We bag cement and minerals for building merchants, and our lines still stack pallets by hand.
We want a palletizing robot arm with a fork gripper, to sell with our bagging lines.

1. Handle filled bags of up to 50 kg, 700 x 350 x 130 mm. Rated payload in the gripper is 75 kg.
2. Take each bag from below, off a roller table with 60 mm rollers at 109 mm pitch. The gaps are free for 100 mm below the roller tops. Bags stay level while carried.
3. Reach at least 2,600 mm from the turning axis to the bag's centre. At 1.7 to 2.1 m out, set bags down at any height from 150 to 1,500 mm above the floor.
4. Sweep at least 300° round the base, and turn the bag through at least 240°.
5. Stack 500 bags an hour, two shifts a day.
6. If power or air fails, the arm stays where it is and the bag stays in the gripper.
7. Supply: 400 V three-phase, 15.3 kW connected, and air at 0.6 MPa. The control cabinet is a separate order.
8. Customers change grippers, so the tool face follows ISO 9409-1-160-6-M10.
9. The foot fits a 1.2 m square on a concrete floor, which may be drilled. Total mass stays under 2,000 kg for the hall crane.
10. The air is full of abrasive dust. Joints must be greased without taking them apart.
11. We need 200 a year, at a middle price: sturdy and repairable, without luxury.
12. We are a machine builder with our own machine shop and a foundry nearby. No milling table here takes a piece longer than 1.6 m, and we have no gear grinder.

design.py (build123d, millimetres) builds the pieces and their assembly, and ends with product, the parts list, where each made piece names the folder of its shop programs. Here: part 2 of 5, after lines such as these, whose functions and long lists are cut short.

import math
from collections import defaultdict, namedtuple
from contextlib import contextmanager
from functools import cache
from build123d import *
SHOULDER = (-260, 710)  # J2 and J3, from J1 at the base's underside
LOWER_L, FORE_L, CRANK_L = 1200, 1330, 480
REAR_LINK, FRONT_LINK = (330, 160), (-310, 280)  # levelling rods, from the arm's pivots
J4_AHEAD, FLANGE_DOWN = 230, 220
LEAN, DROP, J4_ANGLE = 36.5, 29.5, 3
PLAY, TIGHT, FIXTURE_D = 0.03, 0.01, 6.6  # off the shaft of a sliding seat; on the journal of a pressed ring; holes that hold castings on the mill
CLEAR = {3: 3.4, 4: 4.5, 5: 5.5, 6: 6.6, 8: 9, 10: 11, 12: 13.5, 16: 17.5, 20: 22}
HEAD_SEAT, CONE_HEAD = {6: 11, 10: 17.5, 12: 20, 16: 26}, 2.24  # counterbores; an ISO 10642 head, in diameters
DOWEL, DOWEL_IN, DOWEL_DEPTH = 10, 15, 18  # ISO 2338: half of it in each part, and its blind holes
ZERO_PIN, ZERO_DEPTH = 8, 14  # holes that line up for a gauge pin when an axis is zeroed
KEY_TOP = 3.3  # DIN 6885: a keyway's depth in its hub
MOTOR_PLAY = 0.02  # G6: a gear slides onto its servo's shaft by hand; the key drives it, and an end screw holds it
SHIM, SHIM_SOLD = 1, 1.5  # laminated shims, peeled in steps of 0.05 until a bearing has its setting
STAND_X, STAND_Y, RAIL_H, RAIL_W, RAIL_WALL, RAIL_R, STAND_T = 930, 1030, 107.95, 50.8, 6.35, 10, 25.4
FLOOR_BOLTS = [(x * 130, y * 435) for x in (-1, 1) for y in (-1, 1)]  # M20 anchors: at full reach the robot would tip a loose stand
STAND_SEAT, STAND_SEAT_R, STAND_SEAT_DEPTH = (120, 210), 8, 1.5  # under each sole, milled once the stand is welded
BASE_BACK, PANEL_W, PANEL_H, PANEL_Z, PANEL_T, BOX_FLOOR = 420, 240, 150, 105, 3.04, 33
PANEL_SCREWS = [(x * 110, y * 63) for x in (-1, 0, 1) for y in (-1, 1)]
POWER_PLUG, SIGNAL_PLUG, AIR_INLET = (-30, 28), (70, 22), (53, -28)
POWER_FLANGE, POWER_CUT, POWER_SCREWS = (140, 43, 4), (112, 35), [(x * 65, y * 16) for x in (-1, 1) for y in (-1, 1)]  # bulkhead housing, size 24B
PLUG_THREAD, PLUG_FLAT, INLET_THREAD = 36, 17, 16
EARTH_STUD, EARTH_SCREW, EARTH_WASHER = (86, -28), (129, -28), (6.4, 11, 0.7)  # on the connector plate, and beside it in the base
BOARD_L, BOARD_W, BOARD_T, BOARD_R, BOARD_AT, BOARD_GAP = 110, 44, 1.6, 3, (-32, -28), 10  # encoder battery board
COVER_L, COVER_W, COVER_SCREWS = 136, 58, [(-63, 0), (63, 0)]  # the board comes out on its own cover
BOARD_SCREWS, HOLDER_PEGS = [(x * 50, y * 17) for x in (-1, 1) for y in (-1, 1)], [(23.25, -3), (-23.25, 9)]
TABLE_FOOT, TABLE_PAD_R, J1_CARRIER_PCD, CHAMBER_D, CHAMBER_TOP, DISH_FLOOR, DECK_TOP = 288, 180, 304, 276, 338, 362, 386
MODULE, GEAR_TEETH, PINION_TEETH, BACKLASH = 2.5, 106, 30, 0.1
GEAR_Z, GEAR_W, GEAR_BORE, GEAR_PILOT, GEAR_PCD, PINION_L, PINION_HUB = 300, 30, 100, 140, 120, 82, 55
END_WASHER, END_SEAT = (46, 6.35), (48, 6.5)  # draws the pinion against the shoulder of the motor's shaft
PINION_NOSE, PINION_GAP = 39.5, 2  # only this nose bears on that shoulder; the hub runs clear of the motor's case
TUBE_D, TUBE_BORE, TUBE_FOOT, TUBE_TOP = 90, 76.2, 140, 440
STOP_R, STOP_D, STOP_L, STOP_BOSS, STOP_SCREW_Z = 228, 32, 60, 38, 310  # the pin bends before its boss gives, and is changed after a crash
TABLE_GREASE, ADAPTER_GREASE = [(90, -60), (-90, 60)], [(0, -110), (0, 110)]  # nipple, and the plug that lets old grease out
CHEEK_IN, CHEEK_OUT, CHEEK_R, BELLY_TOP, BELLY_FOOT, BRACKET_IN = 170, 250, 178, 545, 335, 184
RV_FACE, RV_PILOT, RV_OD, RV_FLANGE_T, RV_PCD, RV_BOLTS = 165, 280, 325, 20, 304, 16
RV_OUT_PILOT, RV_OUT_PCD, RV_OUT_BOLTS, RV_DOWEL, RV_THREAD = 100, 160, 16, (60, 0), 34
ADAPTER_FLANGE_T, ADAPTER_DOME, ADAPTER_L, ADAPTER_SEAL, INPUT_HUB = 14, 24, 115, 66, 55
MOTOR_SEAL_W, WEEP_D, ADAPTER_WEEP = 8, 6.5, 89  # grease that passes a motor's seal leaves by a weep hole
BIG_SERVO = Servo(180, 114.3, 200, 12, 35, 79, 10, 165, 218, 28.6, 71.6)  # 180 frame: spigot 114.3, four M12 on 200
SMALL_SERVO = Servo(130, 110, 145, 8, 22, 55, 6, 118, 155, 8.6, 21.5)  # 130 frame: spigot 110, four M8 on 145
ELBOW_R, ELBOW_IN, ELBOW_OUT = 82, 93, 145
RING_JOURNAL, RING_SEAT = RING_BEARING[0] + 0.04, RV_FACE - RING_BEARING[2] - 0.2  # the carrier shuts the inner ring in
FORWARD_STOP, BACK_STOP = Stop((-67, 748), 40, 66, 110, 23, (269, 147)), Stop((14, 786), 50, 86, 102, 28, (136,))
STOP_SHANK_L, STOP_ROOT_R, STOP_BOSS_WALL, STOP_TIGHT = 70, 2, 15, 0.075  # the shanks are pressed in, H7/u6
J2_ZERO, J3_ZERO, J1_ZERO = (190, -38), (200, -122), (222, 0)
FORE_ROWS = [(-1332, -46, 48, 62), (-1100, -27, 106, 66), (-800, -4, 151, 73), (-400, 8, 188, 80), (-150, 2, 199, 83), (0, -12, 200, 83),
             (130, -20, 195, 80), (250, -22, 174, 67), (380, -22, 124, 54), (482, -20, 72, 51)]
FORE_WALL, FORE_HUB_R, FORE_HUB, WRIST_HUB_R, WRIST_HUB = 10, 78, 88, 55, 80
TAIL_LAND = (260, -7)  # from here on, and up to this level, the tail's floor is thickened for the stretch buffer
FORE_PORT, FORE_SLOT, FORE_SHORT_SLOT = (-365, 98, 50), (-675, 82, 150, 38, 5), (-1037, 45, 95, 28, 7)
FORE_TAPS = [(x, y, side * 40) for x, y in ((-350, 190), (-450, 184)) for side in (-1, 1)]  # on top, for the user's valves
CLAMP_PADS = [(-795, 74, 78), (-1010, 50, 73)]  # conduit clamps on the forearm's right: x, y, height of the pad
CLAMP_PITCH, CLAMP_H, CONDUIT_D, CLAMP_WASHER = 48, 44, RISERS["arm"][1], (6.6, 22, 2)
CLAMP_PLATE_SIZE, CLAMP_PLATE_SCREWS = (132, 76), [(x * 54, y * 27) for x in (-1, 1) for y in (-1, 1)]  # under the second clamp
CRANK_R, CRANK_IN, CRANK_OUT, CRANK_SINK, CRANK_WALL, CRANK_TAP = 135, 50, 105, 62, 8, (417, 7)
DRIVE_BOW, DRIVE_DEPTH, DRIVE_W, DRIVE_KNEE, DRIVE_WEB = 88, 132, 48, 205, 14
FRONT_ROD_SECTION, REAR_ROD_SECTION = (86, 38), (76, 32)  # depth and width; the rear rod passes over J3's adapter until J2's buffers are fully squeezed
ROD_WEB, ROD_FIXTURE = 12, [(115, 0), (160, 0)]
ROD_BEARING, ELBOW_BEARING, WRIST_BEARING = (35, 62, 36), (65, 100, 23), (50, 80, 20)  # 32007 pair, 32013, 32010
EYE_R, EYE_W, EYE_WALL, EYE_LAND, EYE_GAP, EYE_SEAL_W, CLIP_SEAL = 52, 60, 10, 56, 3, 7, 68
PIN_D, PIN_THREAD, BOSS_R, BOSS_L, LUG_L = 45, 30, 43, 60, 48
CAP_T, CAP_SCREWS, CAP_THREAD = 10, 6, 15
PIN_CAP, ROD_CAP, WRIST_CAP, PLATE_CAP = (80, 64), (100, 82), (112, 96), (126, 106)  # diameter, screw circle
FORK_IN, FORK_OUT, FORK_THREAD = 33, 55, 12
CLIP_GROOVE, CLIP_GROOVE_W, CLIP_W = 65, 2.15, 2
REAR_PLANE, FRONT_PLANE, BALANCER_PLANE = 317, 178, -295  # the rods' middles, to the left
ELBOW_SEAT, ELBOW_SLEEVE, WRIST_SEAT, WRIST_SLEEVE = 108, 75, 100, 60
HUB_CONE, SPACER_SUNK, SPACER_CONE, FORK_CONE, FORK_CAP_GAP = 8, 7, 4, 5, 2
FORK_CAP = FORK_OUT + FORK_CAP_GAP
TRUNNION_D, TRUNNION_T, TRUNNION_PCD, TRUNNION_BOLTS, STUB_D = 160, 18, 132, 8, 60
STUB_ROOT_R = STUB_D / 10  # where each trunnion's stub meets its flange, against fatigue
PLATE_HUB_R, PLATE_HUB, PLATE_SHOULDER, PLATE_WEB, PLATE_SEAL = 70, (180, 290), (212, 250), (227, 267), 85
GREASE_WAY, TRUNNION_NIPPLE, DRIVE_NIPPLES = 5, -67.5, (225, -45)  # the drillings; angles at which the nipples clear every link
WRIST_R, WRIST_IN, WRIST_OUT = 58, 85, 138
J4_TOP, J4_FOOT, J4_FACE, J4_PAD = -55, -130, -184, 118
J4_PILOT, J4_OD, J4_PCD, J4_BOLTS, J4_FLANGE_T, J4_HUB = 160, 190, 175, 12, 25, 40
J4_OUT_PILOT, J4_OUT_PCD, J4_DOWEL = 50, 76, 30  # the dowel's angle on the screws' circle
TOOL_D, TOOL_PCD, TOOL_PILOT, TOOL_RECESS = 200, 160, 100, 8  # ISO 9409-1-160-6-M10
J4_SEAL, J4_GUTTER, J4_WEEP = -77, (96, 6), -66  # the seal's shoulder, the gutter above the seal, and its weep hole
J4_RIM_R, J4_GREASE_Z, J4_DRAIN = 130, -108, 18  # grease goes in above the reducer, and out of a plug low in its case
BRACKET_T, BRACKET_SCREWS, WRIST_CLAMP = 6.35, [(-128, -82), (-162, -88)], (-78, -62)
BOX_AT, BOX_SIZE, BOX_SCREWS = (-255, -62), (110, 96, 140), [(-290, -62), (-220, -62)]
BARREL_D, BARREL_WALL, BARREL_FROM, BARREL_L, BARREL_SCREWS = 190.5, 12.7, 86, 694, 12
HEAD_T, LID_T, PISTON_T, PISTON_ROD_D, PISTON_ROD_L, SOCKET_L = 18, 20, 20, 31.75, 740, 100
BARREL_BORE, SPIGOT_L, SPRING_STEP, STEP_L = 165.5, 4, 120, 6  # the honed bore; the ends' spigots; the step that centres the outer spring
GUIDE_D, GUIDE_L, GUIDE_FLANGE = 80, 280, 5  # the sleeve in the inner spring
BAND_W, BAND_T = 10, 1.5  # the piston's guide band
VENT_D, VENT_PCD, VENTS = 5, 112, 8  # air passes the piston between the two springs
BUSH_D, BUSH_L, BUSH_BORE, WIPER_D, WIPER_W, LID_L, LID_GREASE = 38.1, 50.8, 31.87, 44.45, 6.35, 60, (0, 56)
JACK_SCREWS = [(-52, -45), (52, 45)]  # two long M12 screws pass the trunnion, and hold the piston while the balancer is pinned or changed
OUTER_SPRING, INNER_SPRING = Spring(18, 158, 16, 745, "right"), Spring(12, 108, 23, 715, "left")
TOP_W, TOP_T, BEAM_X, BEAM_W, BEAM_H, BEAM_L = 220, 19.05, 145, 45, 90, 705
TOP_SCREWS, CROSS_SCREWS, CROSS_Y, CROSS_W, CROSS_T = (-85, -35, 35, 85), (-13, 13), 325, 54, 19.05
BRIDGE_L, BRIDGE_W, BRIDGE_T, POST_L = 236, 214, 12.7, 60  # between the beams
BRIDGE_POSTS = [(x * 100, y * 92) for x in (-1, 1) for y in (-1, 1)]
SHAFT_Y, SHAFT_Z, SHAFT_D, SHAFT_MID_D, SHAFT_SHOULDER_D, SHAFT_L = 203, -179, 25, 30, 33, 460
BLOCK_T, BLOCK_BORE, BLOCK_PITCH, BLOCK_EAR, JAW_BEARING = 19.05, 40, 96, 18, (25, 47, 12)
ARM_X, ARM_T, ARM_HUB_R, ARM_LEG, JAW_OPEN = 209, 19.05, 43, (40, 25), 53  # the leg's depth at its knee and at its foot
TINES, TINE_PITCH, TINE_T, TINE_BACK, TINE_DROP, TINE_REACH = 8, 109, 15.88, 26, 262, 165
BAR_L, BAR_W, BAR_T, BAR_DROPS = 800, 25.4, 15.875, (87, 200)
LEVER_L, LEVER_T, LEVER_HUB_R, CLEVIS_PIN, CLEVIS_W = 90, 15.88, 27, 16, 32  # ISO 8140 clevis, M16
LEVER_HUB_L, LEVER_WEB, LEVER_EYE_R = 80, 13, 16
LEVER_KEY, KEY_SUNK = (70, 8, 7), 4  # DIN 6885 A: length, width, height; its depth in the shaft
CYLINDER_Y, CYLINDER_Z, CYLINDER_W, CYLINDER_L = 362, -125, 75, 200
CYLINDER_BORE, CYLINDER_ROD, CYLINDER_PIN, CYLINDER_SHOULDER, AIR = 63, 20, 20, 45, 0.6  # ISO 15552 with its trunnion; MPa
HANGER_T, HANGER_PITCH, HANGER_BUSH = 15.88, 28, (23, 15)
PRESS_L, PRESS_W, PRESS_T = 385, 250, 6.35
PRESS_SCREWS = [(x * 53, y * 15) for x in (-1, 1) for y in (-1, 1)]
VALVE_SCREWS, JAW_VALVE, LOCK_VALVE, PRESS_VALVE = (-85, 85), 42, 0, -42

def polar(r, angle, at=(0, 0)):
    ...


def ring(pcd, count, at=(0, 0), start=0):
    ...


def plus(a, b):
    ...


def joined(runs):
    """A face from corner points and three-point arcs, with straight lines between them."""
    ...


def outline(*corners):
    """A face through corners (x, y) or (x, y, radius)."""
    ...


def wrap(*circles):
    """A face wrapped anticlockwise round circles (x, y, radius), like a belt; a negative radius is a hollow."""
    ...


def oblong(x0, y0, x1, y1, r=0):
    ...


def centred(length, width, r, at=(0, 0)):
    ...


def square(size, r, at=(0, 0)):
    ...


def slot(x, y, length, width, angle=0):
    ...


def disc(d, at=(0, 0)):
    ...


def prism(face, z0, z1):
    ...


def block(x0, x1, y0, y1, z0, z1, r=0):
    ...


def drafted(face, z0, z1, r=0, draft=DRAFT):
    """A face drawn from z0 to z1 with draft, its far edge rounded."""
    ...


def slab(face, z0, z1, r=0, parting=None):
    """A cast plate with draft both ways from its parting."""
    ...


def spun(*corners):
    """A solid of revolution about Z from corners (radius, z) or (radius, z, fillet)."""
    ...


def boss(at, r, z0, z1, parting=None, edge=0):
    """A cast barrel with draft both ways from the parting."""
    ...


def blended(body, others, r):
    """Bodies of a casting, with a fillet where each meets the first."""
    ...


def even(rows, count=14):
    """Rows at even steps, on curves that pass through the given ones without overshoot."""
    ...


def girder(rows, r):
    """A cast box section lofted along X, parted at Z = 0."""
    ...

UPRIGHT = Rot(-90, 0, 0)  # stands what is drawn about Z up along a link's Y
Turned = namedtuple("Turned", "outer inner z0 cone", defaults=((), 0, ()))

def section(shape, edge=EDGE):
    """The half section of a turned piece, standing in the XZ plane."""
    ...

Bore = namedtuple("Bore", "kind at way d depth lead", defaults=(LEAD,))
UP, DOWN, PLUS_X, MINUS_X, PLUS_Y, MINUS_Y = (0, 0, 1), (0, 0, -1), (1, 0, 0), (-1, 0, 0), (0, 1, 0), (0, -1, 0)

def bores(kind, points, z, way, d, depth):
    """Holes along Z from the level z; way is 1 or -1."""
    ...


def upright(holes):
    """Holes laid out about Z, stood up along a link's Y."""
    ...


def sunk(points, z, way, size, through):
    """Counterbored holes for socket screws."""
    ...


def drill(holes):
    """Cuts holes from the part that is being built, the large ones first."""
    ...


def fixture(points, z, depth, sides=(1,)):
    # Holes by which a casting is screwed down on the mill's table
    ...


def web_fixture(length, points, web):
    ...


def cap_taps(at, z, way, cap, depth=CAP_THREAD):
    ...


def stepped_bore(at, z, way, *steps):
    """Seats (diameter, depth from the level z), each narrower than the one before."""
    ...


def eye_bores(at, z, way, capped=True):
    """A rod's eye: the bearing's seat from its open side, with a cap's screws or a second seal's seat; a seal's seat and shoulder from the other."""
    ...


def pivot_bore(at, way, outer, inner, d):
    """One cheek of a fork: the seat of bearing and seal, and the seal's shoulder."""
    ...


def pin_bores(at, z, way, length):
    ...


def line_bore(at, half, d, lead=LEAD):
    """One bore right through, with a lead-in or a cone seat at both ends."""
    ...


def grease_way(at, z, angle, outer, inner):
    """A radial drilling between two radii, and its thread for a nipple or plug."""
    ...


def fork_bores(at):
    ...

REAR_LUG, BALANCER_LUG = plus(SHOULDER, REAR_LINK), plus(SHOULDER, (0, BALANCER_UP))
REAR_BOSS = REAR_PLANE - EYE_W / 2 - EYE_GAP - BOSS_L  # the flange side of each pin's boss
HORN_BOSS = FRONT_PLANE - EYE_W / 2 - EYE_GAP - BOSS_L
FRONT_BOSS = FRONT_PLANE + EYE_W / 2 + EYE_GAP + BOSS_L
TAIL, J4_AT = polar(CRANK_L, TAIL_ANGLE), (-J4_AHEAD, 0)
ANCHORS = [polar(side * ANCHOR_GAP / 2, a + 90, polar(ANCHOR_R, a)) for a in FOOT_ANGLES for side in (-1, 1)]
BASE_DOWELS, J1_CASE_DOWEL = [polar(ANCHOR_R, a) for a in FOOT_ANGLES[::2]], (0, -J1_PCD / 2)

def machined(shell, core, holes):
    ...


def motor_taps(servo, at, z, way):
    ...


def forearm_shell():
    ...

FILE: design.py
@cache
def forearm_core():
    rows = [(x, y0 + FORE_WALL, y1 - FORE_WALL, w - FORE_WALL) for x, y0, y1, w in even(FORE_ROWS, 40)[2:-2]]
    with BuildPart() as core:
        add(girder(rows, 8))
        add(prism(outline((298, -45), (560, -45), (560, 135), (457, 135)), -100, 100), mode=Mode.SUBTRACT)  # wall behind the tail's fork
        add(prism(outline((100, -45), (360, -45), (360, TAIL_LAND[1]), TAIL_LAND), -100, 100), mode=Mode.SUBTRACT)
        add(prism(disc(2 * FORE_HUB_R - 44), -100, 100), mode=Mode.SUBTRACT)  # the elbow's hub runs across
        for x, y, _ in CLAMP_PADS:
            add(prism(oblong(x - 20, y - 34, x + 20, y + 34, 8), -100, -48), mode=Mode.SUBTRACT)
        add(boss(FORE_PORT[:2], FORE_PORT[2] / 2 + 2, -120, 120))
        add(slab(slot(*FORE_SLOT[:2], FORE_SLOT[2] + 4, FORE_SLOT[3] + 4, FORE_SLOT[4]), -115, 115))
        add(drafted(slot(*FORE_SHORT_SLOT[:2], FORE_SHORT_SLOT[2] + 4, FORE_SHORT_SLOT[3] + 4, FORE_SHORT_SLOT[4]), 0, 105))
        add(UPRIGHT * prism(oblong(-235, -42, -100, 42, 30), -30, 40))  # the harness comes in here
    return core.part


def tail_gap():
    return prism(outline((315, -45), (560, -45), (560, 135), (474, 135)), -FORK_IN, FORK_IN)


def clamp_screws(at):
    return [(at[0], at[1] + side * CLAMP_PITCH / 2) for side in (-1, 1)]


FOREARM_BORES = {
    "elbow": line_bore((0, 0), FORE_HUB, ELBOW_BEARING[0] + PLAY, HUB_CONE),  # G7: the shafts keep their bearings' size
    "wrist": line_bore((-FORE_L, 0), WRIST_HUB, WRIST_BEARING[0] + PLAY, HUB_CONE),
    "tail": fork_bores(TAIL),
    "top": [Bore("tap", at, MINUS_Y, 8, FORE_WALL + 6) for at in FORE_TAPS],
    "clamps": [h for pad in CLAMP_PADS for h in bores("tap", clamp_screws(pad), -pad[2], 1, 6, 14)],
    "clamp plate": bores("tap", [plus(CLAMP_PADS[1], p) for p in CLAMP_PLATE_SCREWS], -CLAMP_PADS[1][2], 1, 6, FORE_WALL + 8)}


@cache
def make_forearm():
    return machined(forearm_shell(), [forearm_core(), tail_gap()], FOREARM_BORES)


@cache
def crank_shell():
    """Bowed, so that it clears the lower arm when the robot folds up."""
    arm = wrap((50, -72, 52), (215, -92, 52), (400, -28, 46), (300, -32, 48), (150, 62, -100))
    fork = wrap((CRANK_L, 0, EYE_R + 4), (322, -40, 52))
    with BuildPart() as shell:
        add(spun((0, CRANK_IN), (CRANK_R, CRANK_IN), (CRANK_R - 2, CRANK_OUT, 6), (110, CRANK_OUT), (109, RING_SEAT), (RING_JOURNAL / 2, RING_SEAT), (RING_JOURNAL / 2, RV_FACE), (0, RV_FACE)))
        add(slab(arm, 30, 96, 10, parting=CRANK_IN).cut(prism(oblong(385, -200, 600, 200), 0, 120)))
        add(slab(fork, 3 - FORK_OUT, FORK_OUT - 3, parting=CRANK_IN))
        add(boss((CRANK_L, 0), EYE_R + 1, -FORK_OUT, FORK_OUT, CRANK_IN))
        add(drafted(disc(66, (322, -40)), -FORK_OUT, 28, 10, 5), mode=Mode.SUBTRACT)  # lightening pocket
    return shell.part


def crank_gap():
    return prism(outline((315, 75), (455, -90), (560, -90), (560, 75)), -FORK_IN, FORK_IN)


def crank_core():
    """The hub is hollow behind its closed inner face."""
    return spun((0, CRANK_IN + CRANK_WALL), (96, CRANK_IN + CRANK_WALL, 6), (94, CRANK_IN + CRANK_SINK, 6), (45, CRANK_IN + CRANK_SINK), (43, RV_FACE + 60), (0, RV_FACE + 60))


CRANK_BORES = {
    "pilot": bores("seat", [(0, 0)], RV_FACE, -1, RV_OUT_PILOT, 6),
    "carrier": bores("tap", ring(RV_OUT_PCD, RV_OUT_BOLTS), RV_FACE, -1, 16, RV_THREAD) + bores("dowel", [RV_DOWEL], RV_FACE, -1, DOWEL - PLAY, DOWEL_IN),
    "zero": bores("dowel", [J3_ZERO], 96, -1, ZERO_PIN, ZERO_DEPTH),
    "fork": fork_bores((CRANK_L, 0)) + bores("tap", [CRANK_TAP], FORK_OUT - 3, -1, 8, 10),
    "fixture": fixture([(170, -75), (210, -105), (215, -62), (250, -80)], 96, 66)}


@cache
def make_crank():
    return machined(crank_shell(), [crank_core(), crank_gap()], CRANK_BORES)


def recess(face, z, depth):
    """A shallow cast pocket sunk from the level z, toward the parting."""
    way = math.copysign(1, depth)
    return drafted(face, z - way, z + depth, 4, draft=20)


@cache
def drive_rod_shell():
    def path(half, end, end_r):
        near, far, y = DRIVE_KNEE, LOWER_L - DRIVE_KNEE, -DRIVE_BOW
        return wrap((*end, end_r), (near + 10, y - half + 90, 90), (far - 10, y - half + 90, 90), (LOWER_L - end[0], end[1], end_r), (far - 22, y + half + 60, -60), (near + 22, y + half + 60, -60))
    web = path(DRIVE_DEPTH / 2 - 18, (105, -42), 34)
    with BuildPart() as shell:
        add(blended(slab(path(DRIVE_DEPTH / 2, (0, 0), EYE_R - 8), -DRIVE_W / 2, DRIVE_W / 2, 8), [boss((x, 0), EYE_R, -EYE_W / 2, EYE_W / 2) for x in (0, LOWER_L)], 5))
        for side in (-1, 1):
            add(recess(web, side * DRIVE_W / 2, -side * (DRIVE_W - DRIVE_WEB) / 2), mode=Mode.SUBTRACT)
    return shell.part


DRIVE_ROD_BORES = {"eyes": [h for x in (0, LOWER_L) for h in eye_bores((x, 0), EYE_W / 2, -1, capped=False)], "fixture": web_fixture(LOWER_L, [(115, -46), (160, -65)], DRIVE_WEB),
                   "grease": [h for x, angle in zip((0, LOWER_L), DRIVE_NIPPLES) for h in grease_way((x, 0), EYE_WALL + (ROD_BEARING[2] - EYE_W) / 2, angle, EYE_R, ROD_BEARING[1] / 2)]}
CLIP_Z = -EYE_W / 2 + EYE_WALL + ROD_BEARING[2] + SHIM


@cache
def make_drive_rod():
    with BuildPart() as rod:
        add(drive_rod_shell())
        drill([h for group in DRIVE_ROD_BORES.values() for h in group])
        with Locations((0, 0, CLIP_Z), (LOWER_L, 0, CLIP_Z)):
            Cylinder(CLIP_GROOVE / 2, CLIP_GROOVE_W, align=(Align.CENTER, Align.CENTER, Align.MIN), mode=Mode.SUBTRACT)  # DIN 472 groove
    return rod.part


@cache
def rod_shell(length, depth, width):
    """A levelling rod of I section."""
    shank = slab(oblong(0, -depth / 2, length, depth / 2, 12), -width / 2, width / 2, 7)
    with BuildPart() as shell:
        add(blended(shank, [boss((x, 0), EYE_R + 1, -EYE_W / 2, EYE_W / 2) for x in (0, length)], 8))
        for side in (-1, 1):
            add(recess(slot(length / 2, 0, length - 170, depth - 28), side * width / 2, -side * (width - ROD_WEB) / 2), mode=Mode.SUBTRACT)
    return shell.part


REAR_ROD_BORES = {"eyes": eye_bores((0, 0), EYE_W / 2, -1) + eye_bores((LOWER_L, 0), EYE_W / 2, -1), "fixture": web_fixture(LOWER_L, ROD_FIXTURE, ROD_WEB)}
FRONT_ROD_BORES = {"eyes": eye_bores((0, 0), EYE_W / 2, -1) + eye_bores((FORE_L, 0), -EYE_W / 2, 1), "fixture": web_fixture(FORE_L, ROD_FIXTURE, ROD_WEB)}


@cache
def make_rear_rod():
    return machined(rod_shell(LOWER_L, *REAR_ROD_SECTION), None, REAR_ROD_BORES)


@cache
def make_front_rod():
    return machined(rod_shell(FORE_L, *FRONT_ROD_SECTION), None, FRONT_ROD_BORES)


@cache
def elbow_plate_shell():
    parting = sum(PLATE_WEB) / 2
    web = wrap((0, 0, PLATE_HUB_R - 10), (176, -56, -100), (*REAR_LINK, BOSS_R - 7), (250, 1003, -790), (*FRONT_LINK, BOSS_R - 7), (-214, -28, -120))
    window = [(PLATE_WEB[0] - 1, 5), (parting, 0), (PLATE_WEB[1] + 1, 5)]
    with BuildPart() as shell:
        ends = [boss(FRONT_LINK, BOSS_R, FRONT_BOSS - BOSS_L, FRONT_BOSS, parting), boss(REAR_LINK, BOSS_R, REAR_BOSS, REAR_BOSS + BOSS_L, parting)]
        add(blended(blended(slab(web, *PLATE_WEB, 8), ends, 6), [boss((0, 0), PLATE_HUB_R, *PLATE_HUB, parting)], 14))
        add(Pos(12, 146) * Rot(0, 0, -14) * Solid.make_loft([Pos(0, 0, z) * Wire.make_ellipse(98 + flare, 54 + flare) for z, flare in window], ruled=True), mode=Mode.SUBTRACT)
        add(recess(wrap((-248, 246, 14), (-146, 152, 14), (-140, 228, 14)), PLATE_WEB[0], 16), mode=Mode.SUBTRACT)
        add(recess(wrap((150, 112, 14), (258, 152, 14), (150, 184, 14)), PLATE_WEB[0], 16), mode=Mode.SUBTRACT)
    return shell.part


PLATE_SEAT = WRIST_BEARING[1] - PLAY  # N7: the cups are pressed in
ELBOW_PLATE_BORES = {
    "left": stepped_bore((0, 0), PLATE_HUB[1], -1, (PLATE_SEAT, PLATE_HUB[1] - PLATE_SHOULDER[1]), (WRIST_BEARING[1] - 8, PLATE_HUB[1] - PLATE_SHOULDER[0]))
    + cap_taps((0, 0), PLATE_HUB[1], -1, PLATE_CAP) + pin_bores(FRONT_LINK, FRONT_BOSS, -1, BOSS_L),
    "right": stepped_bore((0, 0), PLATE_HUB[0], 1, (PLATE_SEAL, 8), (PLATE_SEAT, PLATE_SHOULDER[0] - PLATE_HUB[0])) + pin_bores(REAR_LINK, REAR_BOSS, 1, BOSS_L),
    "vent": grease_way((0, 0), PLATE_SHOULDER[0] - WRIST_BEARING[2], -90, PLATE_HUB_R - 1, PLATE_SEAT / 2),
    "fixture": fixture([(-205, 226), (-158, 188), (168, 140), (212, 152)], PLATE_WEB[1], PLATE_WEB[1] - PLATE_WEB[0])}


@cache
def make_elbow_plate():
    return machined(elbow_plate_shell(), None, ELBOW_PLATE_BORES)

@cache
def wrist_shell():
    horn = HORN_BOSS + BOSS_L / 2
    post = [(-114, -350, -215, -20), (-60, -347, -238, 22), (10, -342, -262, 60), (130, -339, -274, 82), (275, -337, -280, 91)]  # height, front, back, inner side
    cheek = wrap((0, 0, WRIST_R - 8), (-142, 40, -90), (-185, -78, 20), (-185, -96, 20), (-120, -92, 24))
    strut = wrap((-12, 8, 24), (FRONT_LINK[0] + 8, FRONT_LINK[1] - 32, 24), (-312, 140, 10), (-262, 146, -20))
    with BuildPart() as shell:
        add(Pos(-J4_AHEAD, 0) * UPRIGHT * spun((0, J4_FOOT), (104, J4_FOOT), (104, -118), (J4_RIM_R, -118, 4), (J4_RIM_R, -96, 8), (112, -92, 8), (110, J4_TOP - 3), (0, J4_TOP - 3)))
        add(blended(Solid.make_loft([UPRIGHT * Pos(0, 0, y) * oblong(x0, -WRIST_OUT + 2, x1, -z, 15).outer_wire() for y, x0, x1, z in even(post, 8)]),
                    [boss(FRONT_LINK, BOSS_R, HORN_BOSS, HORN_BOSS + BOSS_L)], 6))
        add(UPRIGHT * prism(square(SMALL_SERVO.square + 10, 8, J4_AT), J4_TOP - 3, 200), mode=Mode.SUBTRACT)  # room for the motor
        add(UPRIGHT * prism(square(J4_PAD, 10, J4_AT), J4_TOP - 4, J4_TOP))  # its seat
        add(slab(strut, horn - 18, horn + 18, 10))
        for side in (-1, 1):
            inner, outer = sorted((side * WRIST_IN, side * WRIST_OUT))
            add(blended(slab(cheek, inner + 4, outer - 4, 8), [boss((0, 0), WRIST_R + 1, inner, outer)], 3))
        add(drafted(slot(-145, -85, 62, 26, 10), -WRIST_OUT + 12, -WRIST_OUT))  # pad for the cable bracket
        add(Pos(-J4_AHEAD, 0) * UPRIGHT * spun((0, -140), (J4_PILOT / 2 - 3, -140), (J4_PILOT / 2 - 3, -119), (62, -119), (62, -84, 8), (26, -84), (26, -40), (0, -40)), mode=Mode.SUBTRACT)  # grease chamber
    return shell.part


WRIST_BORES = {
    "left pivot": pivot_bore((0, 0), 1, WRIST_OUT, WRIST_IN, WRIST_BEARING[1]),
    "right pivot": pivot_bore((0, 0), -1, WRIST_OUT, WRIST_IN, WRIST_BEARING[1]),
    "left": cap_taps((0, 0), WRIST_OUT, -1, WRIST_CAP),
    "right": cap_taps((0, 0), -WRIST_OUT, 1, WRIST_CAP),
    "bracket": bores("tap", BRACKET_SCREWS, -WRIST_OUT, 1, 8, 18),
    "horn": pin_bores(FRONT_LINK, HORN_BOSS, 1, BOSS_L),
    "top": upright(bores("seat", [J4_AT], J4_TOP, -1, SMALL_SERVO.spigot, 6)),
    "seal": upright(stepped_bore(J4_AT, J4_TOP - 6, -1, J4_GUTTER, (60, J4_TOP - 6 - J4_SEAL))),
    "weep": [Bore("blind", (J4_AT[0] + 111, J4_WEEP, 0), MINUS_X, WEEP_D, 115 - J4_GUTTER[0] / 2)],
    "vents": [h for side in (-1, 1) for h in grease_way((0, 0), side * (WRIST_SEAT + 1), 0, WRIST_R + 1, WRIST_BEARING[1] / 2)],
    "motor": upright(motor_taps(SMALL_SERVO, J4_AT, J4_TOP, -1)),
    "foot": upright(bores("seat", [J4_AT], J4_FOOT, 1, J4_PILOT, 9)),
    "reducer": upright(bores("tap", ring(J4_PCD, J4_BOLTS, J4_AT, 15), J4_FOOT, 1, 8, 18)),
    "grease": [Bore(kind, (J4_AT[0] + J4_RIM_R, J4_GREASE_Z, 0), MINUS_X, d, depth) for kind, d, depth in (("drill", 6.5, 70), ("tap", 8, 12))],
    "zero": [Bore("dowel", (J4_AT[0] - J4_RIM_R, J4_GREASE_Z, 0), PLUS_X, ZERO_PIN, ZERO_DEPTH)],
    "rim": upright(fixture([polar(J4_RIM_R - 10, a, J4_AT) for a in (-30, 30, 100, 150)], -90, 30)),
    "fixture": fixture([(-75, -45), (-95, -78)], WRIST_OUT - 4, 46, (1, -1)) + fixture([(-130, 106), (-190, 157)], 133, 36)}


@cache
def make_wrist_housing():
    return machined(wrist_shell(), None, WRIST_BORES)


@cache
def adapter_shell():
    with BuildPart() as shell:
        add(spun((0, 0), (RV_OD / 2 + 3, 0), (RV_OD / 2 + 2.5, ADAPTER_FLANGE_T), (139, ADAPTER_FLANGE_T, 2), (137, ADAPTER_DOME, 5), (0, ADAPTER_DOME)))
        add(drafted(square(BIG_SERVO.square + 3, 22), ADAPTER_DOME - 4, ADAPTER_L, draft=1))
    return shell.part


def adapter_core():
    return spun((0, -40), (78, -40), (80, 0), (74, 62, 14), (36, 62, 2), (36, 76), (76, 76, 8), (76, 102, 8), (54, 102, 2), (53.5, ADAPTER_L + 30), (0, ADAPTER_L + 30))


ADAPTER_BORES = {
    "foot": bores("seat", [(0, 0)], 0, 1, RV_PILOT, 9),
    "top": bores("seat", [(0, 0)], ADAPTER_L, -1, BIG_SERVO.spigot, 6) + bores("seat", [(0, 0)], ADAPTER_SEAL + 10, -1, 80, 10),
    "motor": motor_taps(BIG_SERVO, (0, 0), ADAPTER_L, -1),
    "flange": bores("drill", ring(RV_PCD, RV_BOLTS, start=180 / RV_BOLTS), 0, 1, CLEAR[12], ADAPTER_FLANGE_T),
    "weep": [Bore("drill", (0, -BIG_SERVO.square / 2 - 1, ADAPTER_WEEP), PLUS_Y, WEEP_D, 17)],
    "grease": bores("tap", ADAPTER_GREASE, ADAPTER_DOME, -1, 8, ADAPTER_DOME - 9)}


@cache
def make_motor_adapter():
    return machined(adapter_shell(), adapter_core(), ADAPTER_BORES)


BARREL_PCD = BARREL_D - BARREL_WALL
ALONG = Rot(0, 90, 0)  # lays what is drawn about Z along a link's X


def along(holes):
    return [h._replace(at=(h.at[2], h.at[1], -h.at[0]), way=(h.way[2], h.way[1], -h.way[0])) for h in holes]


@cache
def balancer_head_shell():
    with BuildPart() as shell:
        add(ALONG * prism(disc(BARREL_D), 0, BARREL_FROM) & slab(oblong(BARREL_FROM - HEAD_T - 3, -120, 150, 120), -100, 100))
        add(ALONG * prism(disc(BARREL_BORE - 2 * PLAY), BARREL_FROM, BARREL_FROM + SPIGOT_L))
        add(blended(slab(wrap((0, 0, EYE_R - 8), (BARREL_FROM - HEAD_T, -50, 10), (BARREL_FROM - HEAD_T, 50, 10)), -22, 22, 6), [boss((0, 0), EYE_R + 1, -EYE_W / 2, EYE_W / 2)], 6))
    return shell.part


BARREL_RING = ring(BARREL_PCD, BARREL_SCREWS, start=180 / BARREL_SCREWS)
BALANCER_HEAD_BORES = {"eye": eye_bores((0, 0), -EYE_W / 2, 1), "jacks": along(bores("tap", JACK_SCREWS, BARREL_FROM + SPIGOT_L, -1, 12, HEAD_T + SPIGOT_L + 7)),
                       "barrel": along(bores("seat", BARREL_RING, BARREL_FROM - HEAD_T - 3, 1, HEAD_SEAT[6], 3) + bores("drill", BARREL_RING, BARREL_FROM - HEAD_T - 3, 1, CLEAR[6], HEAD_T + 3))}


@cache
def make_balancer_head():
    return machined(balancer_head_shell(), None, BALANCER_HEAD_BORES)


@cache
def balancer_eye_shell():
    with BuildPart() as shell:
        add(blended(boss((0, 0), EYE_R - 1, -EYE_W / 2, EYE_W / 2), [ALONG * spun((0, -SOCKET_L), (23, -SOCKET_L), (24, -30), (0, -30))], 5))
    return shell.part


BALANCER_EYE_BORES = {"eye": eye_bores((0, 0), -EYE_W / 2, 1), "rod": [Bore("tap", (-SOCKET_L, 0, 0), PLUS_X, 16, 34)]}


@cache
def make_balancer_eye():
    return machined(balancer_eye_shell(), None, BALANCER_EYE_BORES)


TRUNNION_AT = (CYLINDER_Y - SHAFT_Y, CYLINDER_Z - SHAFT_Z)
LEVER_ANGLE = math.degrees(math.atan2(*TRUNNION_AT[::-1]) + math.acos(LEVER_L / math.hypot(*TRUNNION_AT)))  # square to the cylinder with the jaw shut
LEVER_PIN = polar(LEVER_L, LEVER_ANGLE)
LEVER_HOLLOW = polar(35, LEVER_ANGLE - 90, polar(56, LEVER_ANGLE))  # clears the clevis when the jaw is open


@cache
def jaw_lever_shell():
    web = wrap((0, 0, LEVER_HUB_R - 5), (*LEVER_HOLLOW, -25), (*LEVER_PIN, LEVER_EYE_R - 2))
    with BuildPart() as shell:
        add(blended(slab(web, -LEVER_WEB / 2, LEVER_WEB / 2, 3), [boss((0, 0), LEVER_HUB_R, -LEVER_HUB_L / 2, LEVER_HUB_L / 2)], 4))
        add(boss(LEVER_PIN, LEVER_EYE_R, -LEVER_T / 2, LEVER_T / 2))
    return shell.part


JAW_LEVER_BORES = {"hub": bores("ream", [(0, 0)], -LEVER_HUB_L / 2, 1, SHAFT_MID_D, LEVER_HUB_L), "eye": bores("ream", [LEVER_PIN], -LEVER_T / 2, 1, CLEVIS_PIN + PLAY, LEVER_T),
                   "grease": [Bore("tap", (*polar(LEVER_L + LEVER_EYE_R, LEVER_ANGLE), 0), (*polar(-1, LEVER_ANGLE), 0), 8, 8)]}


def make_jaw_lever():
    keyway = block(0, SHAFT_MID_D / 2 + KEY_TOP, -LEVER_KEY[1] / 2, LEVER_KEY[1] / 2, -LEVER_HUB_L, LEVER_HUB_L)
    return machined(jaw_lever_shell(), keyway, JAW_LEVER_BORES)


# ================================================================ turned pieces; threads on them are listed as (diameter, pitch, from z, to z)
def lathe(shape, holes=()):
    with BuildPart() as piece:
        revolve(section(shape), Axis.Z)
        drill(holes)
    return piece.part


def cap_holes(cap):
    return sunk(ring(cap[1], CAP_SCREWS), 0, 1, 6, CAP_T)


def journal(z, d=ROD_BEARING[0] + TIGHT, width=ROD_BEARING[2]):
    """A rod bearing's seat from z on, with the relief and thread for its KM6 locknut."""
    return [(z + width - 1.5, d), (z + width + 1.5, PIN_THREAD - 2.5), (z + width + 10, PIN_THREAD)]


def pin_shape(length):
    seat = CAP_T + length + EYE_GAP + EYE_WALL
    return Turned([(CAP_T, PIN_CAP[0]), (seat, PIN_D - PLAY), *journal(seat)])


def cap_shape(cap, seat, reach):
    """A cap whose spigot holds a bearing's outer ring, through a shim."""
    return Turned([(CAP_T, cap[0]), (CAP_T + reach, seat - 2 * PLAY)], [(CAP_T, 0), (CAP_T + reach, seat - 8)])


def trunnion_shape(*stub):
    spigot = ELBOW_OUT - ELBOW_SEAT - ELBOW_BEARING[2] - SHIM
    return Turned([(0, ELBOW_BEARING[1] - 2 * PLAY), (TRUNNION_T, TRUNNION_D), *stub], [(3, ELBOW_BEARING[1] - 10), (stub[-1][0], 0)], -spigot)


def stop_shape(stop):
    """From the cheek's face: the head, and the shank that is pressed in."""
    return Turned([(0, stop.head), (STOP_SHANK_L, stop.shank + STOP_TIGHT)], (), stop.reach - CHEEK_IN)


ELBOW_END, WRIST_END = ELBOW_OUT, WRIST_OUT - 4
FORK_SEAT = CAP_T + FORK_CAP - EYE_W / 2 + EYE_WALL
PLATE_STUB, BALANCER_STUB = PLATE_SHOULDER[0] - WRIST_BEARING[2] - ELBOW_OUT, -BALANCER_PLANE - EYE_W / 2 + EYE_WALL - ELBOW_OUT
PLATE_NUT = PLATE_SHOULDER[1] + WRIST_BEARING[2]
TOOL_T = FLANGE_DOWN + J4_FACE
ROD_PIN, BALANCER_PIN = pin_shape(BOSS_L), pin_shape(LUG_L)
FORK_NECK = (CAP_T, FORK_CAP_GAP + FORK_CONE)
FORK_PIN = Turned([(CAP_T, ROD_CAP[0]), (FORK_SEAT, PIN_D - PLAY), (CAP_T + 2 * FORK_CAP - 8, ROD_BEARING[0] + TIGHT)], cone=FORK_NECK)
SLEEVE_L = 2 * (CAP_T + FORK_CAP) - FORK_SEAT - ROD_BEARING[2] - SHIM
FORK_SLEEVE = Turned([(CAP_T, ROD_CAP[0]), (SLEEVE_L, PIN_D - PLAY)], [(CAP_T + 2, 0), (SLEEVE_L, ROD_BEARING[0] + TIGHT + PLAY)], cone=FORK_NECK)
ROD_CAP_SHAPE = cap_shape(ROD_CAP, ROD_BEARING[1], EYE_W - EYE_WALL - ROD_BEARING[2] - SHIM)
WRIST_CAP_SHAPE = cap_shape(WRIST_CAP, WRIST_BEARING[1], WRIST_OUT - WRIST_SEAT - WRIST_BEARING[2] - SHIM)
PLATE_CAP_SHAPE = cap_shape(PLATE_CAP, PLATE_SEAT, 13)  # only a cover: the locknut sets the plate's bearings
ELBOW_SHAFT = Turned([(2 * ELBOW_END, ELBOW_BEARING[0])])
WRIST_SHAFT = Turned([(2 * WRIST_END, WRIST_BEARING[0])])
SPACER_NOSE = (-SPACER_SUNK, -SPACER_CONE)
ELBOW_SPACER = Turned([(ELBOW_SEAT - FORE_HUB, ELBOW_SLEEVE)], [(ELBOW_SEAT - FORE_HUB, ELBOW_BEARING[0] + 0.1)], -SPACER_SUNK, SPACER_NOSE)
WRIST_SPACER = Turned([(WRIST_SEAT - WRIST_HUB, WRIST_SLEEVE)], [(WRIST_SEAT - WRIST_HUB, WRIST_BEARING[0] + 0.1)], -SPACER_SUNK, SPACER_NOSE)
PLATE_TRUNNION = trunnion_shape((PLATE_STUB, STUB_D), (PLATE_NUT - ELBOW_OUT + 15, WRIST_BEARING[0]))
BALANCER_TRUNNION = trunnion_shape((BALANCER_STUB - EYE_WALL - EYE_GAP, STUB_D), (BALANCER_STUB, PIN_D - PLAY), *journal(BALANCER_STUB))
TOOL_FLANGE = Turned([(TOOL_T, TOOL_D)], [(TOOL_RECESS, TOOL_PILOT), (TOOL_T - 6, 40), (TOOL_T, J4_OUT_PILOT)])
CENTRING_RING = Turned([(TOOL_RECESS, TOOL_PILOT + 0.08), (2 * TOOL_RECESS - 1, TOOL_PILOT - PLAY)], [(2 * TOOL_RECESS - 1, 80)])
HARNESS_TUBE = Turned([(CHAMBER_TOP, TUBE_D - 0.1), (DISH_FLOOR, TUBE_D + 0.09), (TUBE_TOP, TUBE_D + 10)], [(TUBE_TOP, TUBE_BORE)], TUBE_FOOT)
TUBE_BUSH = Turned([(TUBE_FOOT, TUBE_D - 2), (TUBE_FOOT + 16, TUBE_BORE + 0.1)], [(TUBE_FOOT + 16, 71)], TUBE_FOOT - 6)  # keeps the cables off the tube's steel edge
STOP_PIN = Turned([(DISH_FLOOR, STOP_D - PLAY), (DISH_FLOOR + 8, STOP_D + 10)], (), TABLE_FOOT - STOP_L)
PISTON = Turned([(PISTON_T, BARREL_BORE - 1), (PISTON_T + STEP_L, SPRING_STEP)], [(PISTON_T, CLEAR[16]), (PISTON_T + STEP_L, PISTON_ROD_D + 0.06)])
BAND_GROOVE = (BARREL_BORE - 2 * BAND_T, (PISTON_T - BAND_W) / 2, (PISTON_T + BAND_W) / 2)  # diameter, from, to
PISTON_VENTS = bores("drill", ring(VENT_PCD, VENTS), 0, 1, VENT_D, PISTON_T + STEP_L)
SPRING_GUIDE = Turned([(GUIDE_FLANGE, INNER_SPRING.outer), (GUIDE_L, GUIDE_D)], [(GUIDE_L, 32)])
LID = Turned([(LID_T, BARREL_D), (LID_T + SPIGOT_L, BARREL_BORE - 2 * PLAY), (LID_T + SPIGOT_L + STEP_L, SPRING_STEP), (LID_L, GUIDE_D)],
             [(WIPER_W, WIPER_D), (WIPER_W + BUSH_L, BUSH_D - PLAY), (LID_L, 34)])
JAW_SHOULDER, JAW_JOURNAL = BEAM_X - BLOCK_T / 2, BEAM_X + BLOCK_T / 2
JAW_SHAFT = Turned([(-JAW_JOURNAL, SHAFT_D - PLAY), (-JAW_SHOULDER, SHAFT_D + TIGHT), (5 - JAW_SHOULDER, SHAFT_MID_D), (-LEVER_HUB_L / 2, SHAFT_SHOULDER_D), (LEVER_HUB_L / 2, SHAFT_MID_D + 0.04),
                    (JAW_SHOULDER, SHAFT_MID_D - 0.1), (JAW_JOURNAL, SHAFT_D + TIGHT), (SHAFT_L / 2, SHAFT_D - PLAY)], (), -SHAFT_L / 2)
KEY_SEAT = Plane((SHAFT_MID_D / 2 - KEY_SUNK, 0, 0), x_dir=UP, z_dir=PLUS_X).location
# The teeth of J1's gears are induction-hardened. Their flanks are run in as a pair with lapping paste, as the shop has no gear grinder
PINION_BLANK = Turned([(GEAR_W, MODULE * (PINION_TEETH + 2)), (PINION_L - PINION_GAP, PINION_HUB), (PINION_L, PINION_NOSE)], [END_SEAT[::-1], (PINION_L, BIG_SERVO.shaft + MOTOR_PLAY)])
GEAR_BLANK = Turned([(GEAR_W, MODULE * (GEAR_TEETH + 2))], [(4, GEAR_PILOT), (GEAR_W - 8, GEAR_BORE), (GEAR_W, GEAR_PCD + 18)])


def pin_thread(shape):
    return [(PIN_THREAD, 1.5, shape.outer[-1][0], shape.outer[-2][0])]


THREADS = {
    "Rod pin": pin_thread(ROD_PIN), "Balancer pin": pin_thread(BALANCER_PIN), "Balancer trunnion": pin_thread(BALANCER_TRUNNION),
    "Elbow shaft": [(ELBOW_BEARING[0], 2, 0, 15), (ELBOW_BEARING[0], 2, 2 * ELBOW_END, 2 * ELBOW_END - 15)],
    "Wrist shaft": [(WRIST_BEARING[0], 1.5, 0, 15), (WRIST_BEARING[0], 1.5, 2 * WRIST_END, 2 * WRIST_END - 15)],
    "Plate trunnion": [(WRIST_BEARING[0], 1.5, PLATE_TRUNNION.outer[-1][0], PLATE_TRUNNION.outer[-1][0] - 16)]}
TRUNNION_HOLES = sunk(ring(TRUNNION_PCD, TRUNNION_BOLTS), TRUNNION_T, -1, 10, TRUNNION_T)
TRUNNION_PORT = grease_way((0, 0), TRUNNION_T / 2, TRUNNION_NIPPLE, TRUNNION_D / 2, 40) + bores("blind", [polar(40, TRUNNION_NIPPLE)], 3, 1, GREASE_WAY, TRUNNION_T / 2)
TOOL_SCREWS, TOOL_DOWEL_AT = ring(TOOL_PCD, 6, start=30), polar(TOOL_PCD / 2, 0)
TOOL_HOLES = (sunk(ring(J4_OUT_PCD, 6), TOOL_RECESS, 1, 10, TOOL_T - TOOL_RECESS) + bores("tap", TOOL_SCREWS, 0, 1, 10, 20) + bores("ream", [TOOL_DOWEL_AT], 0, 1, DOWEL - PLAY, TOOL_T))
J4_DOWEL_AT = polar(J4_OUT_PCD / 2, J4_DOWEL)
TOOL_SETTINGS = bores("dowel", [J4_DOWEL_AT], TOOL_T, -1, DOWEL - PLAY, DOWEL_IN) + [Bore("dowel", (-TOOL_D / 2, 0, TOOL_T / 2), PLUS_X, ZERO_PIN, ZERO_DEPTH)]
CAP_PLUG = bores("tap", [(0, 0)], 0, 1, 8, CAP_T)  # for grease
LID_HOLES = bores("drill", BARREL_RING, 0, 1, CLEAR[6], LID_T)
LID_PORT = bores("tap", [LID_GREASE], 0, 1, 8, 10) + bores("drill", [LID_GREASE], 0, 1, 4, LID_T + SPIGOT_L + STEP_L)
GEAR_HOLES = bores("drill", ring(GEAR_PCD, 6), GEAR_W - 8, -1, CLEAR[8], GEAR_W - 12)


def spanner_holes(shaft):
    """A pin spanner holds the shaft by these while its locknuts are tightened."""
    (length, d), = shaft.outer
    return [h for z, way in ((0, 1), (length, -1)) for h in bores("blind", ring(d / 2, 2), z, way, 8, 10)]


def make_rod_pin():
    return lathe(ROD_PIN, cap_holes(PIN_CAP))


def make_balancer_pin():
    return lathe(BALANCER_PIN, cap_holes(PIN_CAP))


def make_fork_pin():
    return lathe(FORK_PIN, cap_holes(ROD_CAP))


def make_fork_sleeve():
    return lathe(FORK_SLEEVE, cap_holes(ROD_CAP))


def make_rod_cap():
    return lathe(ROD_CAP_SHAPE, cap_holes(ROD_CAP) + CAP_PLUG)


def make_wrist_cap():
    return lathe(WRIST_CAP_SHAPE, cap_holes(WRIST_CAP) + CAP_PLUG)


def make_plate_cap():
    return lathe(PLATE_CAP_SHAPE, cap_holes(PLATE_CAP) + CAP_PLUG)


def make_elbow_shaft():
    return lathe(ELBOW_SHAFT, spanner_holes(ELBOW_SHAFT))


def make_wrist_shaft():
    return lathe(WRIST_SHAFT, spanner_holes(WRIST_SHAFT))


def make_elbow_spacer():
    return lathe(ELBOW_SPACER)


def make_wrist_spacer():
    return lathe(WRIST_SPACER)


def make_spring_guide():
    return lathe(SPRING_GUIDE)


def make_centring_ring():
    return lathe(CENTRING_RING)


def make_tube_bush():
    return lathe(TUBE_BUSH)


def trunnion(shape):
    with BuildPart() as piece:
        revolve(section(shape), Axis.Z)
        fillet(piece.edges().filter_by(GeomType.CIRCLE).filter_by_position(Axis.Z, TRUNNION_T, TRUNNION_T).sort_by(SortBy.RADIUS)[0], STUB_ROOT_R)
        drill(TRUNNION_HOLES + TRUNNION_PORT)
    return piece.part


def make_plate_trunnion():
    return trunnion(PLATE_TRUNNION)


def make_balancer_trunnion():
    return trunnion(BALANCER_TRUNNION)


def make_tool_flange():
    return lathe(TOOL_FLANGE, TOOL_HOLES + TOOL_SETTINGS)


def make_harness_tube():
    return lathe(HARNESS_TUBE)


def make_stop_pin():
    return lathe(STOP_PIN)


def stop_block(stop):
    """Its first flat faces +X."""
    with BuildPart() as piece:
        revolve(section(stop_shape(stop)), Axis.Z)
        fillet(piece.edges().filter_by_position(Axis.Z, 0, 0).sort_by(SortBy.LENGTH)[0], STOP_ROOT_R)
        for angle in stop.facing:
            add(Rot(0, 0, angle - stop.facing[0]) * block(stop.flat, stop.head, -stop.head, stop.head, -CHEEK_IN, 1), mode=Mode.SUBTRACT)
    return piece.part


def make_stop_block():
    return stop_block(FORWARD_STOP)


def make_back_stop_block():
    return stop_block(BACK_STOP)


def make_piston():
    d, z0, z1 = BAND_GROOVE
    with BuildPart() as piston:
        revolve(section(PISTON), Axis.Z)
        add(prism(disc(BARREL_D) - disc(d), z0, z1), mode=Mode.SUBTRACT)
        drill(PISTON_VENTS)
    return piston.part


def make_balancer_lid():
    return lathe(LID, LID_HOLES + LID_PORT)


def make_jaw_shaft():
    with BuildPart() as shaft:
        revolve(section(JAW_SHAFT), Axis.Z)
        add(KEY_SEAT * prism(slot(0, 0, *LEVER_KEY[:2]), 0, LEVER_KEY[2]), mode=Mode.SUBTRACT)
    return shaft.part


def tooth_gaps(teeth):
    """The involute gaps of a 20 degree spur gear that has a tooth on +X."""
    pitch_r, pressure = MODULE * teeth / 2, math.radians(20)
    base_r, root_r, tip_r = pitch_r * math.cos(pressure), pitch_r - 1.25 * MODULE, pitch_r + MODULE + 0.5

    def half(r):
        roll = math.acos(min(base_r / r, 1))
        return math.degrees((math.pi * MODULE / 2 + BACKLASH) / (2 * pitch_r) - (math.tan(pressure) - pressure) + math.tan(roll) - roll)
    radii, middle = (root_r, pitch_r, tip_r), 180 / teeth
    gap = joined([[Vector(polar(r, middle - half(r))) for r in radii], [Vector(polar(r, middle + half(r))) for r in radii[::-1]]])
    return [Rot(0, 0, 360 * k / teeth) * prism(gap, -1, GEAR_W + 0.01) for k in range(teeth)]


def make_j1_pinion():
    with BuildPart() as pinion:
        add(lathe(PINION_BLANK))
        add(tooth_gaps(PINION_TEETH), mode=Mode.SUBTRACT)
        add(prism(oblong(0, -BIG_SERVO.key / 2, BIG_SERVO.shaft / 2 + KEY_TOP, BIG_SERVO.key / 2), 0, PINION_L), mode=Mode.SUBTRACT)
    return pinion.part


def make_centre_gear():
    with BuildPart() as gear:
        add(lathe(GEAR_BLANK, GEAR_HOLES))
        add(tooth_gaps(GEAR_TEETH), mode=Mode.SUBTRACT)
    return gear.part


# ================================================================ sawn pieces and springs
def stock(face, z0, z1, holes=()):
    with BuildPart() as piece:
        extrude(Pos(0, 0, z0) * face, z1 - z0, dir=UP)
        drill(holes)
    return piece.part


def stand_rail(length):
    """Box tube along Z, mitred; +X is the frame's outside."""
    tube = oblong(-RAIL_W / 2, -RAIL_H / 2, RAIL_W / 2, RAIL_H / 2, RAIL_R) - oblong(
        RAIL_WALL - RAIL_W / 2, RAIL_WALL - RAIL_H / 2, RAIL_W / 2 - RAIL_WALL, RAIL_H / 2 - RAIL_WALL, RAIL_R - RAIL_WALL)
    half = (length - RAIL_W) / 2
    with BuildPart() as rail:
        extrude(tube, length / 2, both=True)
        add(Plane.XZ * prism(outline((-RAIL_W, RAIL_W - half), (RAIL_W, -RAIL_W - half), (RAIL_W, RAIL_W + half), (-RAIL_W, half - RAIL_W)), -RAIL_H, RAIL_H), mode=Mode.INTERSECT)
    return rail.part


def make_stand_side_rail():
    return stand_rail(STAND_X)


def make_stand_end_rail():
    return stand_rail(STAND_Y)


BARREL_HOLES = bores("tap", BARREL_RING, 0, 1, 6, 18) + bores("tap", BARREL_RING, BARREL_L, -1, 6, 18)
PISTON_ROD_HOLES = bores("tap", [(0, 0)], 0, 1, 16, 34) + bores("tap", [(0, 0)], PISTON_ROD_L, -1, 16, 34)


def make_balancer_barrel():
    return stock(disc(BARREL_D) - disc(BARREL_BORE), 0, BARREL_L, BARREL_HOLES)


def make_piston_rod():
    return stock(disc(PISTON_ROD_D), 0, PISTON_ROD_L, PISTON_ROD_HOLES)


ELBOW = polar(LOWER_L, 90 - LEAN, SHOULDER)
BALANCER_L = math.dist(ELBOW, BALANCER_LUG)
PISTON_AT = BALANCER_L - SOCKET_L - PISTON_ROD_L  # the piston's spring face, from the upper pivot
LID_AT = BARREL_FROM + BARREL_L
OUTER_SEATS, INNER_SEATS = (PISTON_AT, LID_AT - SPIGOT_L), (PISTON_AT + STEP_L + GUIDE_FLANGE, LID_AT - SPIGOT_L - STEP_L)


def coil(spring, seats):
    return stock(disc(spring.outer) - disc(spring.outer - 2 * spring.wire), 0, seats[1] - seats[0])


def make_outer_spring():
    return coil(OUTER_SPRING, OUTER_SEATS)


def make_inner_spring():
    return coil(INNER_SPRING, INNER_SEATS)


SLOT_LIP, SLOT_DEPTH = 5, 13


def beam_section():
    """45 x 90 slotted profile, 10 mm slots: its outline and its voids, as corner lists."""
    def t_slot(x, y, angle):
        half = [(0, 5), (-SLOT_LIP, 5), (-SLOT_LIP, 10), (-8, 10), (-SLOT_DEPTH, 5)]
        return [polar(v, angle + 90, polar(u, angle, (x, y))) for u, v in [(u, -v) for u, v in half] + half[::-1]]
    w, h = BEAM_W / 2, BEAM_H / 2
    side = [(w - 2, -h), (w, 2 - h), *t_slot(w, -w, 0), *t_slot(w, w, 0), (w, h - 2), (w - 2, h), *t_slot(0, h, 90)]
    voids = [[(-19, -9), (-12, -9), (-6, -15), (6, -15), (12, -9), (19, -9), (19, 9), (12, 9), (6, 15), (-6, 15), (-12, 9), (-19, 9)]]
    voids += [ring(9, 12, (0, y)) for y in (-w, w)]
    voids += [[(x * u, y * v) for u, v in ((13, 36), (19.5, 36), (19.5, 42), (13, 42))] for x in (-1, 1) for y in (-1, 1)]
    return side + [(-x, -y) for x, y in side], voids


def make_gripper_beam():
    rim, voids = beam_section()
    return stock(outline(*rim) - [outline(*v) for v in voids], -BEAM_L / 2, BEAM_L / 2)

TINE_XS = [(k - (TINES - 1) / 2) * TINE_PITCH for k in range(TINES)]
TINE_BAR_HOLES = [Bore("drill", (0, BAR_T / 2, z), MINUS_Y, CLEAR[6], BAR_T) for z in TINE_XS] + [Bore("drill", (0, BAR_T / 2, z), MINUS_Y, CLEAR[8], BAR_T) for z in (-ARM_X, ARM_X)]
FRAME_L = 2 * BEAM_X + BEAM_W
HANGER_X = CYLINDER_SHOULDER + 0.3 + HANGER_T / 2


def make_tine_bar():
    return stock(oblong(-BAR_W / 2, -BAR_T / 2, BAR_W / 2, BAR_T / 2), -BAR_L / 2, BAR_L / 2, TINE_BAR_HOLES)


# ================================================================ plates: outline, thickness, holes cut with it, holes drilled afterwards
Plate = namedtuple("Plate", "face t cut holes", defaults=((), ()))


def through(points, size):
    return [disc(CLEAR[size], p) for p in points]


def plate(shape):
    with BuildPart() as piece:
        with BuildSketch():
            add(shape.face)
            if shape.cut:
                add(shape.cut, mode=Mode.SUBTRACT)
        extrude(amount=shape.t)
        drill(shape.holes)
    return piece.part


def beam_screws(ys):
    return [(side * BEAM_X, y) for side in (-1, 1) for y in ys]


HANGER_SCREWS = [(x * HANGER_X, y * HANGER_PITCH / 2) for x in (-1, 1) for y in (-1, 1)]
HANGER_TOP = -TOP_T - CYLINDER_Z
HANGER_GREASE = [Bore("tap", (0, -20, HANGER_T / 2), PLUS_Y, 8, 8)]  # from below, into the bush
BLOCK_TOP = -TOP_T - BEAM_H - SHAFT_Z
ARM_FACE = TINE_BACK + BAR_T
STAND_FACE = STAND_T - STAND_SEAT_DEPTH
STAND_PLATE = Plate(centred(STAND_X - 2 * RAIL_W, STAND_Y - 2 * RAIL_W, 13), STAND_T, [disc(480)], bores("drill", FLOOR_BOLTS, STAND_T, -1, CLEAR[20], STAND_T)
                    + bores("tap", ANCHORS, STAND_FACE, -1, 20, STAND_FACE) + bores("dowel", BASE_DOWELS, STAND_FACE, -1, DOWEL - PLAY, DOWEL_IN))
PLUG_HOLE = (disc(PLUG_THREAD + 0.5) - oblong(-PLUG_THREAD, PLUG_FLAT + 0.25, PLUG_THREAD, PLUG_THREAD)).face()  # the flat keeps the plug from turning
CONNECTOR_PLATE = Plate(centred(PANEL_W, PANEL_H, 8), PANEL_T, through([*PANEL_SCREWS, EARTH_STUD], 6)
                        + [centred(*POWER_CUT, 2, POWER_PLUG), centred(BOARD_L + 4, BOARD_W + 4, 4, BOARD_AT), Pos(*SIGNAL_PLUG) * PLUG_HOLE, disc(INLET_THREAD + 0.5, AIR_INLET)],
                        bores("tap", [plus(POWER_PLUG, p) for p in POWER_SCREWS] + [plus(BOARD_AT, p) for p in COVER_SCREWS], PANEL_T, -1, 4, PANEL_T))
BATTERY_COVER = Plate(centred(COVER_L, COVER_W, 5), PANEL_T, through(BOARD_SCREWS, 3) + through(COVER_SCREWS, 4))
PINION_WASHER = Plate(disc(END_WASHER[0]), END_WASHER[1], (), bores("cone", [(0, 0)], 0, 1, 8, END_WASHER[1]))
WRIST_BRACKET = Plate(outline((-50, -26, 10), (-105, -26, 10), (-140, -48, 20), (-200, -10, 20), (-312, -10, 10), (-312, -114, 10), (-110, -114, 20), (-50, -98, 10)), BRACKET_T,
                      through(BRACKET_SCREWS, 8), bores("tap", clamp_screws(WRIST_CLAMP) + BOX_SCREWS, 0, 1, 6, BRACKET_T))
CLAMP_PLATE = Plate(centred(*CLAMP_PLATE_SIZE, 10), PANEL_T, through(CLAMP_PLATE_SCREWS + clamp_screws((0, 0)), 6))
TOP_PLATE = Plate(centred(FRAME_L, TOP_W, 10), TOP_T, [disc(60)], bores("drill", TOOL_SCREWS, TOP_T, -1, CLEAR[10], TOP_T)
                  + bores("drill", beam_screws(TOP_SCREWS), TOP_T, -1, CLEAR[8], TOP_T) + bores("tap", BRIDGE_POSTS, 0, 1, 8, TOP_T)
                  + bores("ream", [TOOL_DOWEL_AT], TOP_T, -1, DOWEL + 2 * TIGHT, TOP_T) + bores("seat", [(0, 0)], TOP_T, -1, TOOL_PILOT, TOOL_RECESS))
CROSS_BAR = Plate(centred(FRAME_L, CROSS_W, 5), CROSS_T, (), bores("drill", beam_screws(CROSS_SCREWS) + HANGER_SCREWS, CROSS_T, -1, CLEAR[8], CROSS_T)
                  + bores("tap", [(x, 0) for x in VALVE_SCREWS], CROSS_T, -1, 5, 10))
BRIDGE = Plate(centred(BRIDGE_L, BRIDGE_W, 8), BRIDGE_T, (), bores("drill", PRESS_SCREWS + BRIDGE_POSTS, BRIDGE_T, -1, CLEAR[8], BRIDGE_T))
PRESS_PLATE = Plate(centred(PRESS_L, PRESS_W, 10), PRESS_T, (), bores("cone", PRESS_SCREWS, 0, 1, 8, PRESS_T))  # nothing stands out to tear a bag
HANGER = Plate(outline((CROSS_Y - CYLINDER_Y - 25, HANGER_TOP), (CROSS_Y - CYLINDER_Y - 25, 50, 40), (-20, -20, 12), (20, -20, 18), (20, 20, 30), (CROSS_Y - CYLINDER_Y + 25, 70, 30),
                       (CROSS_Y - CYLINDER_Y + 25, HANGER_TOP)), HANGER_T, (), bores("ream", [(0, 0)], HANGER_T, -1, HANGER_BUSH[0] - PLAY, HANGER_T)
               + [Bore("tap", (CROSS_Y - CYLINDER_Y + side * HANGER_PITCH / 2, HANGER_TOP, HANGER_T / 2), MINUS_Y, 8, 18) for side in (-1, 1)] + HANGER_GREASE)
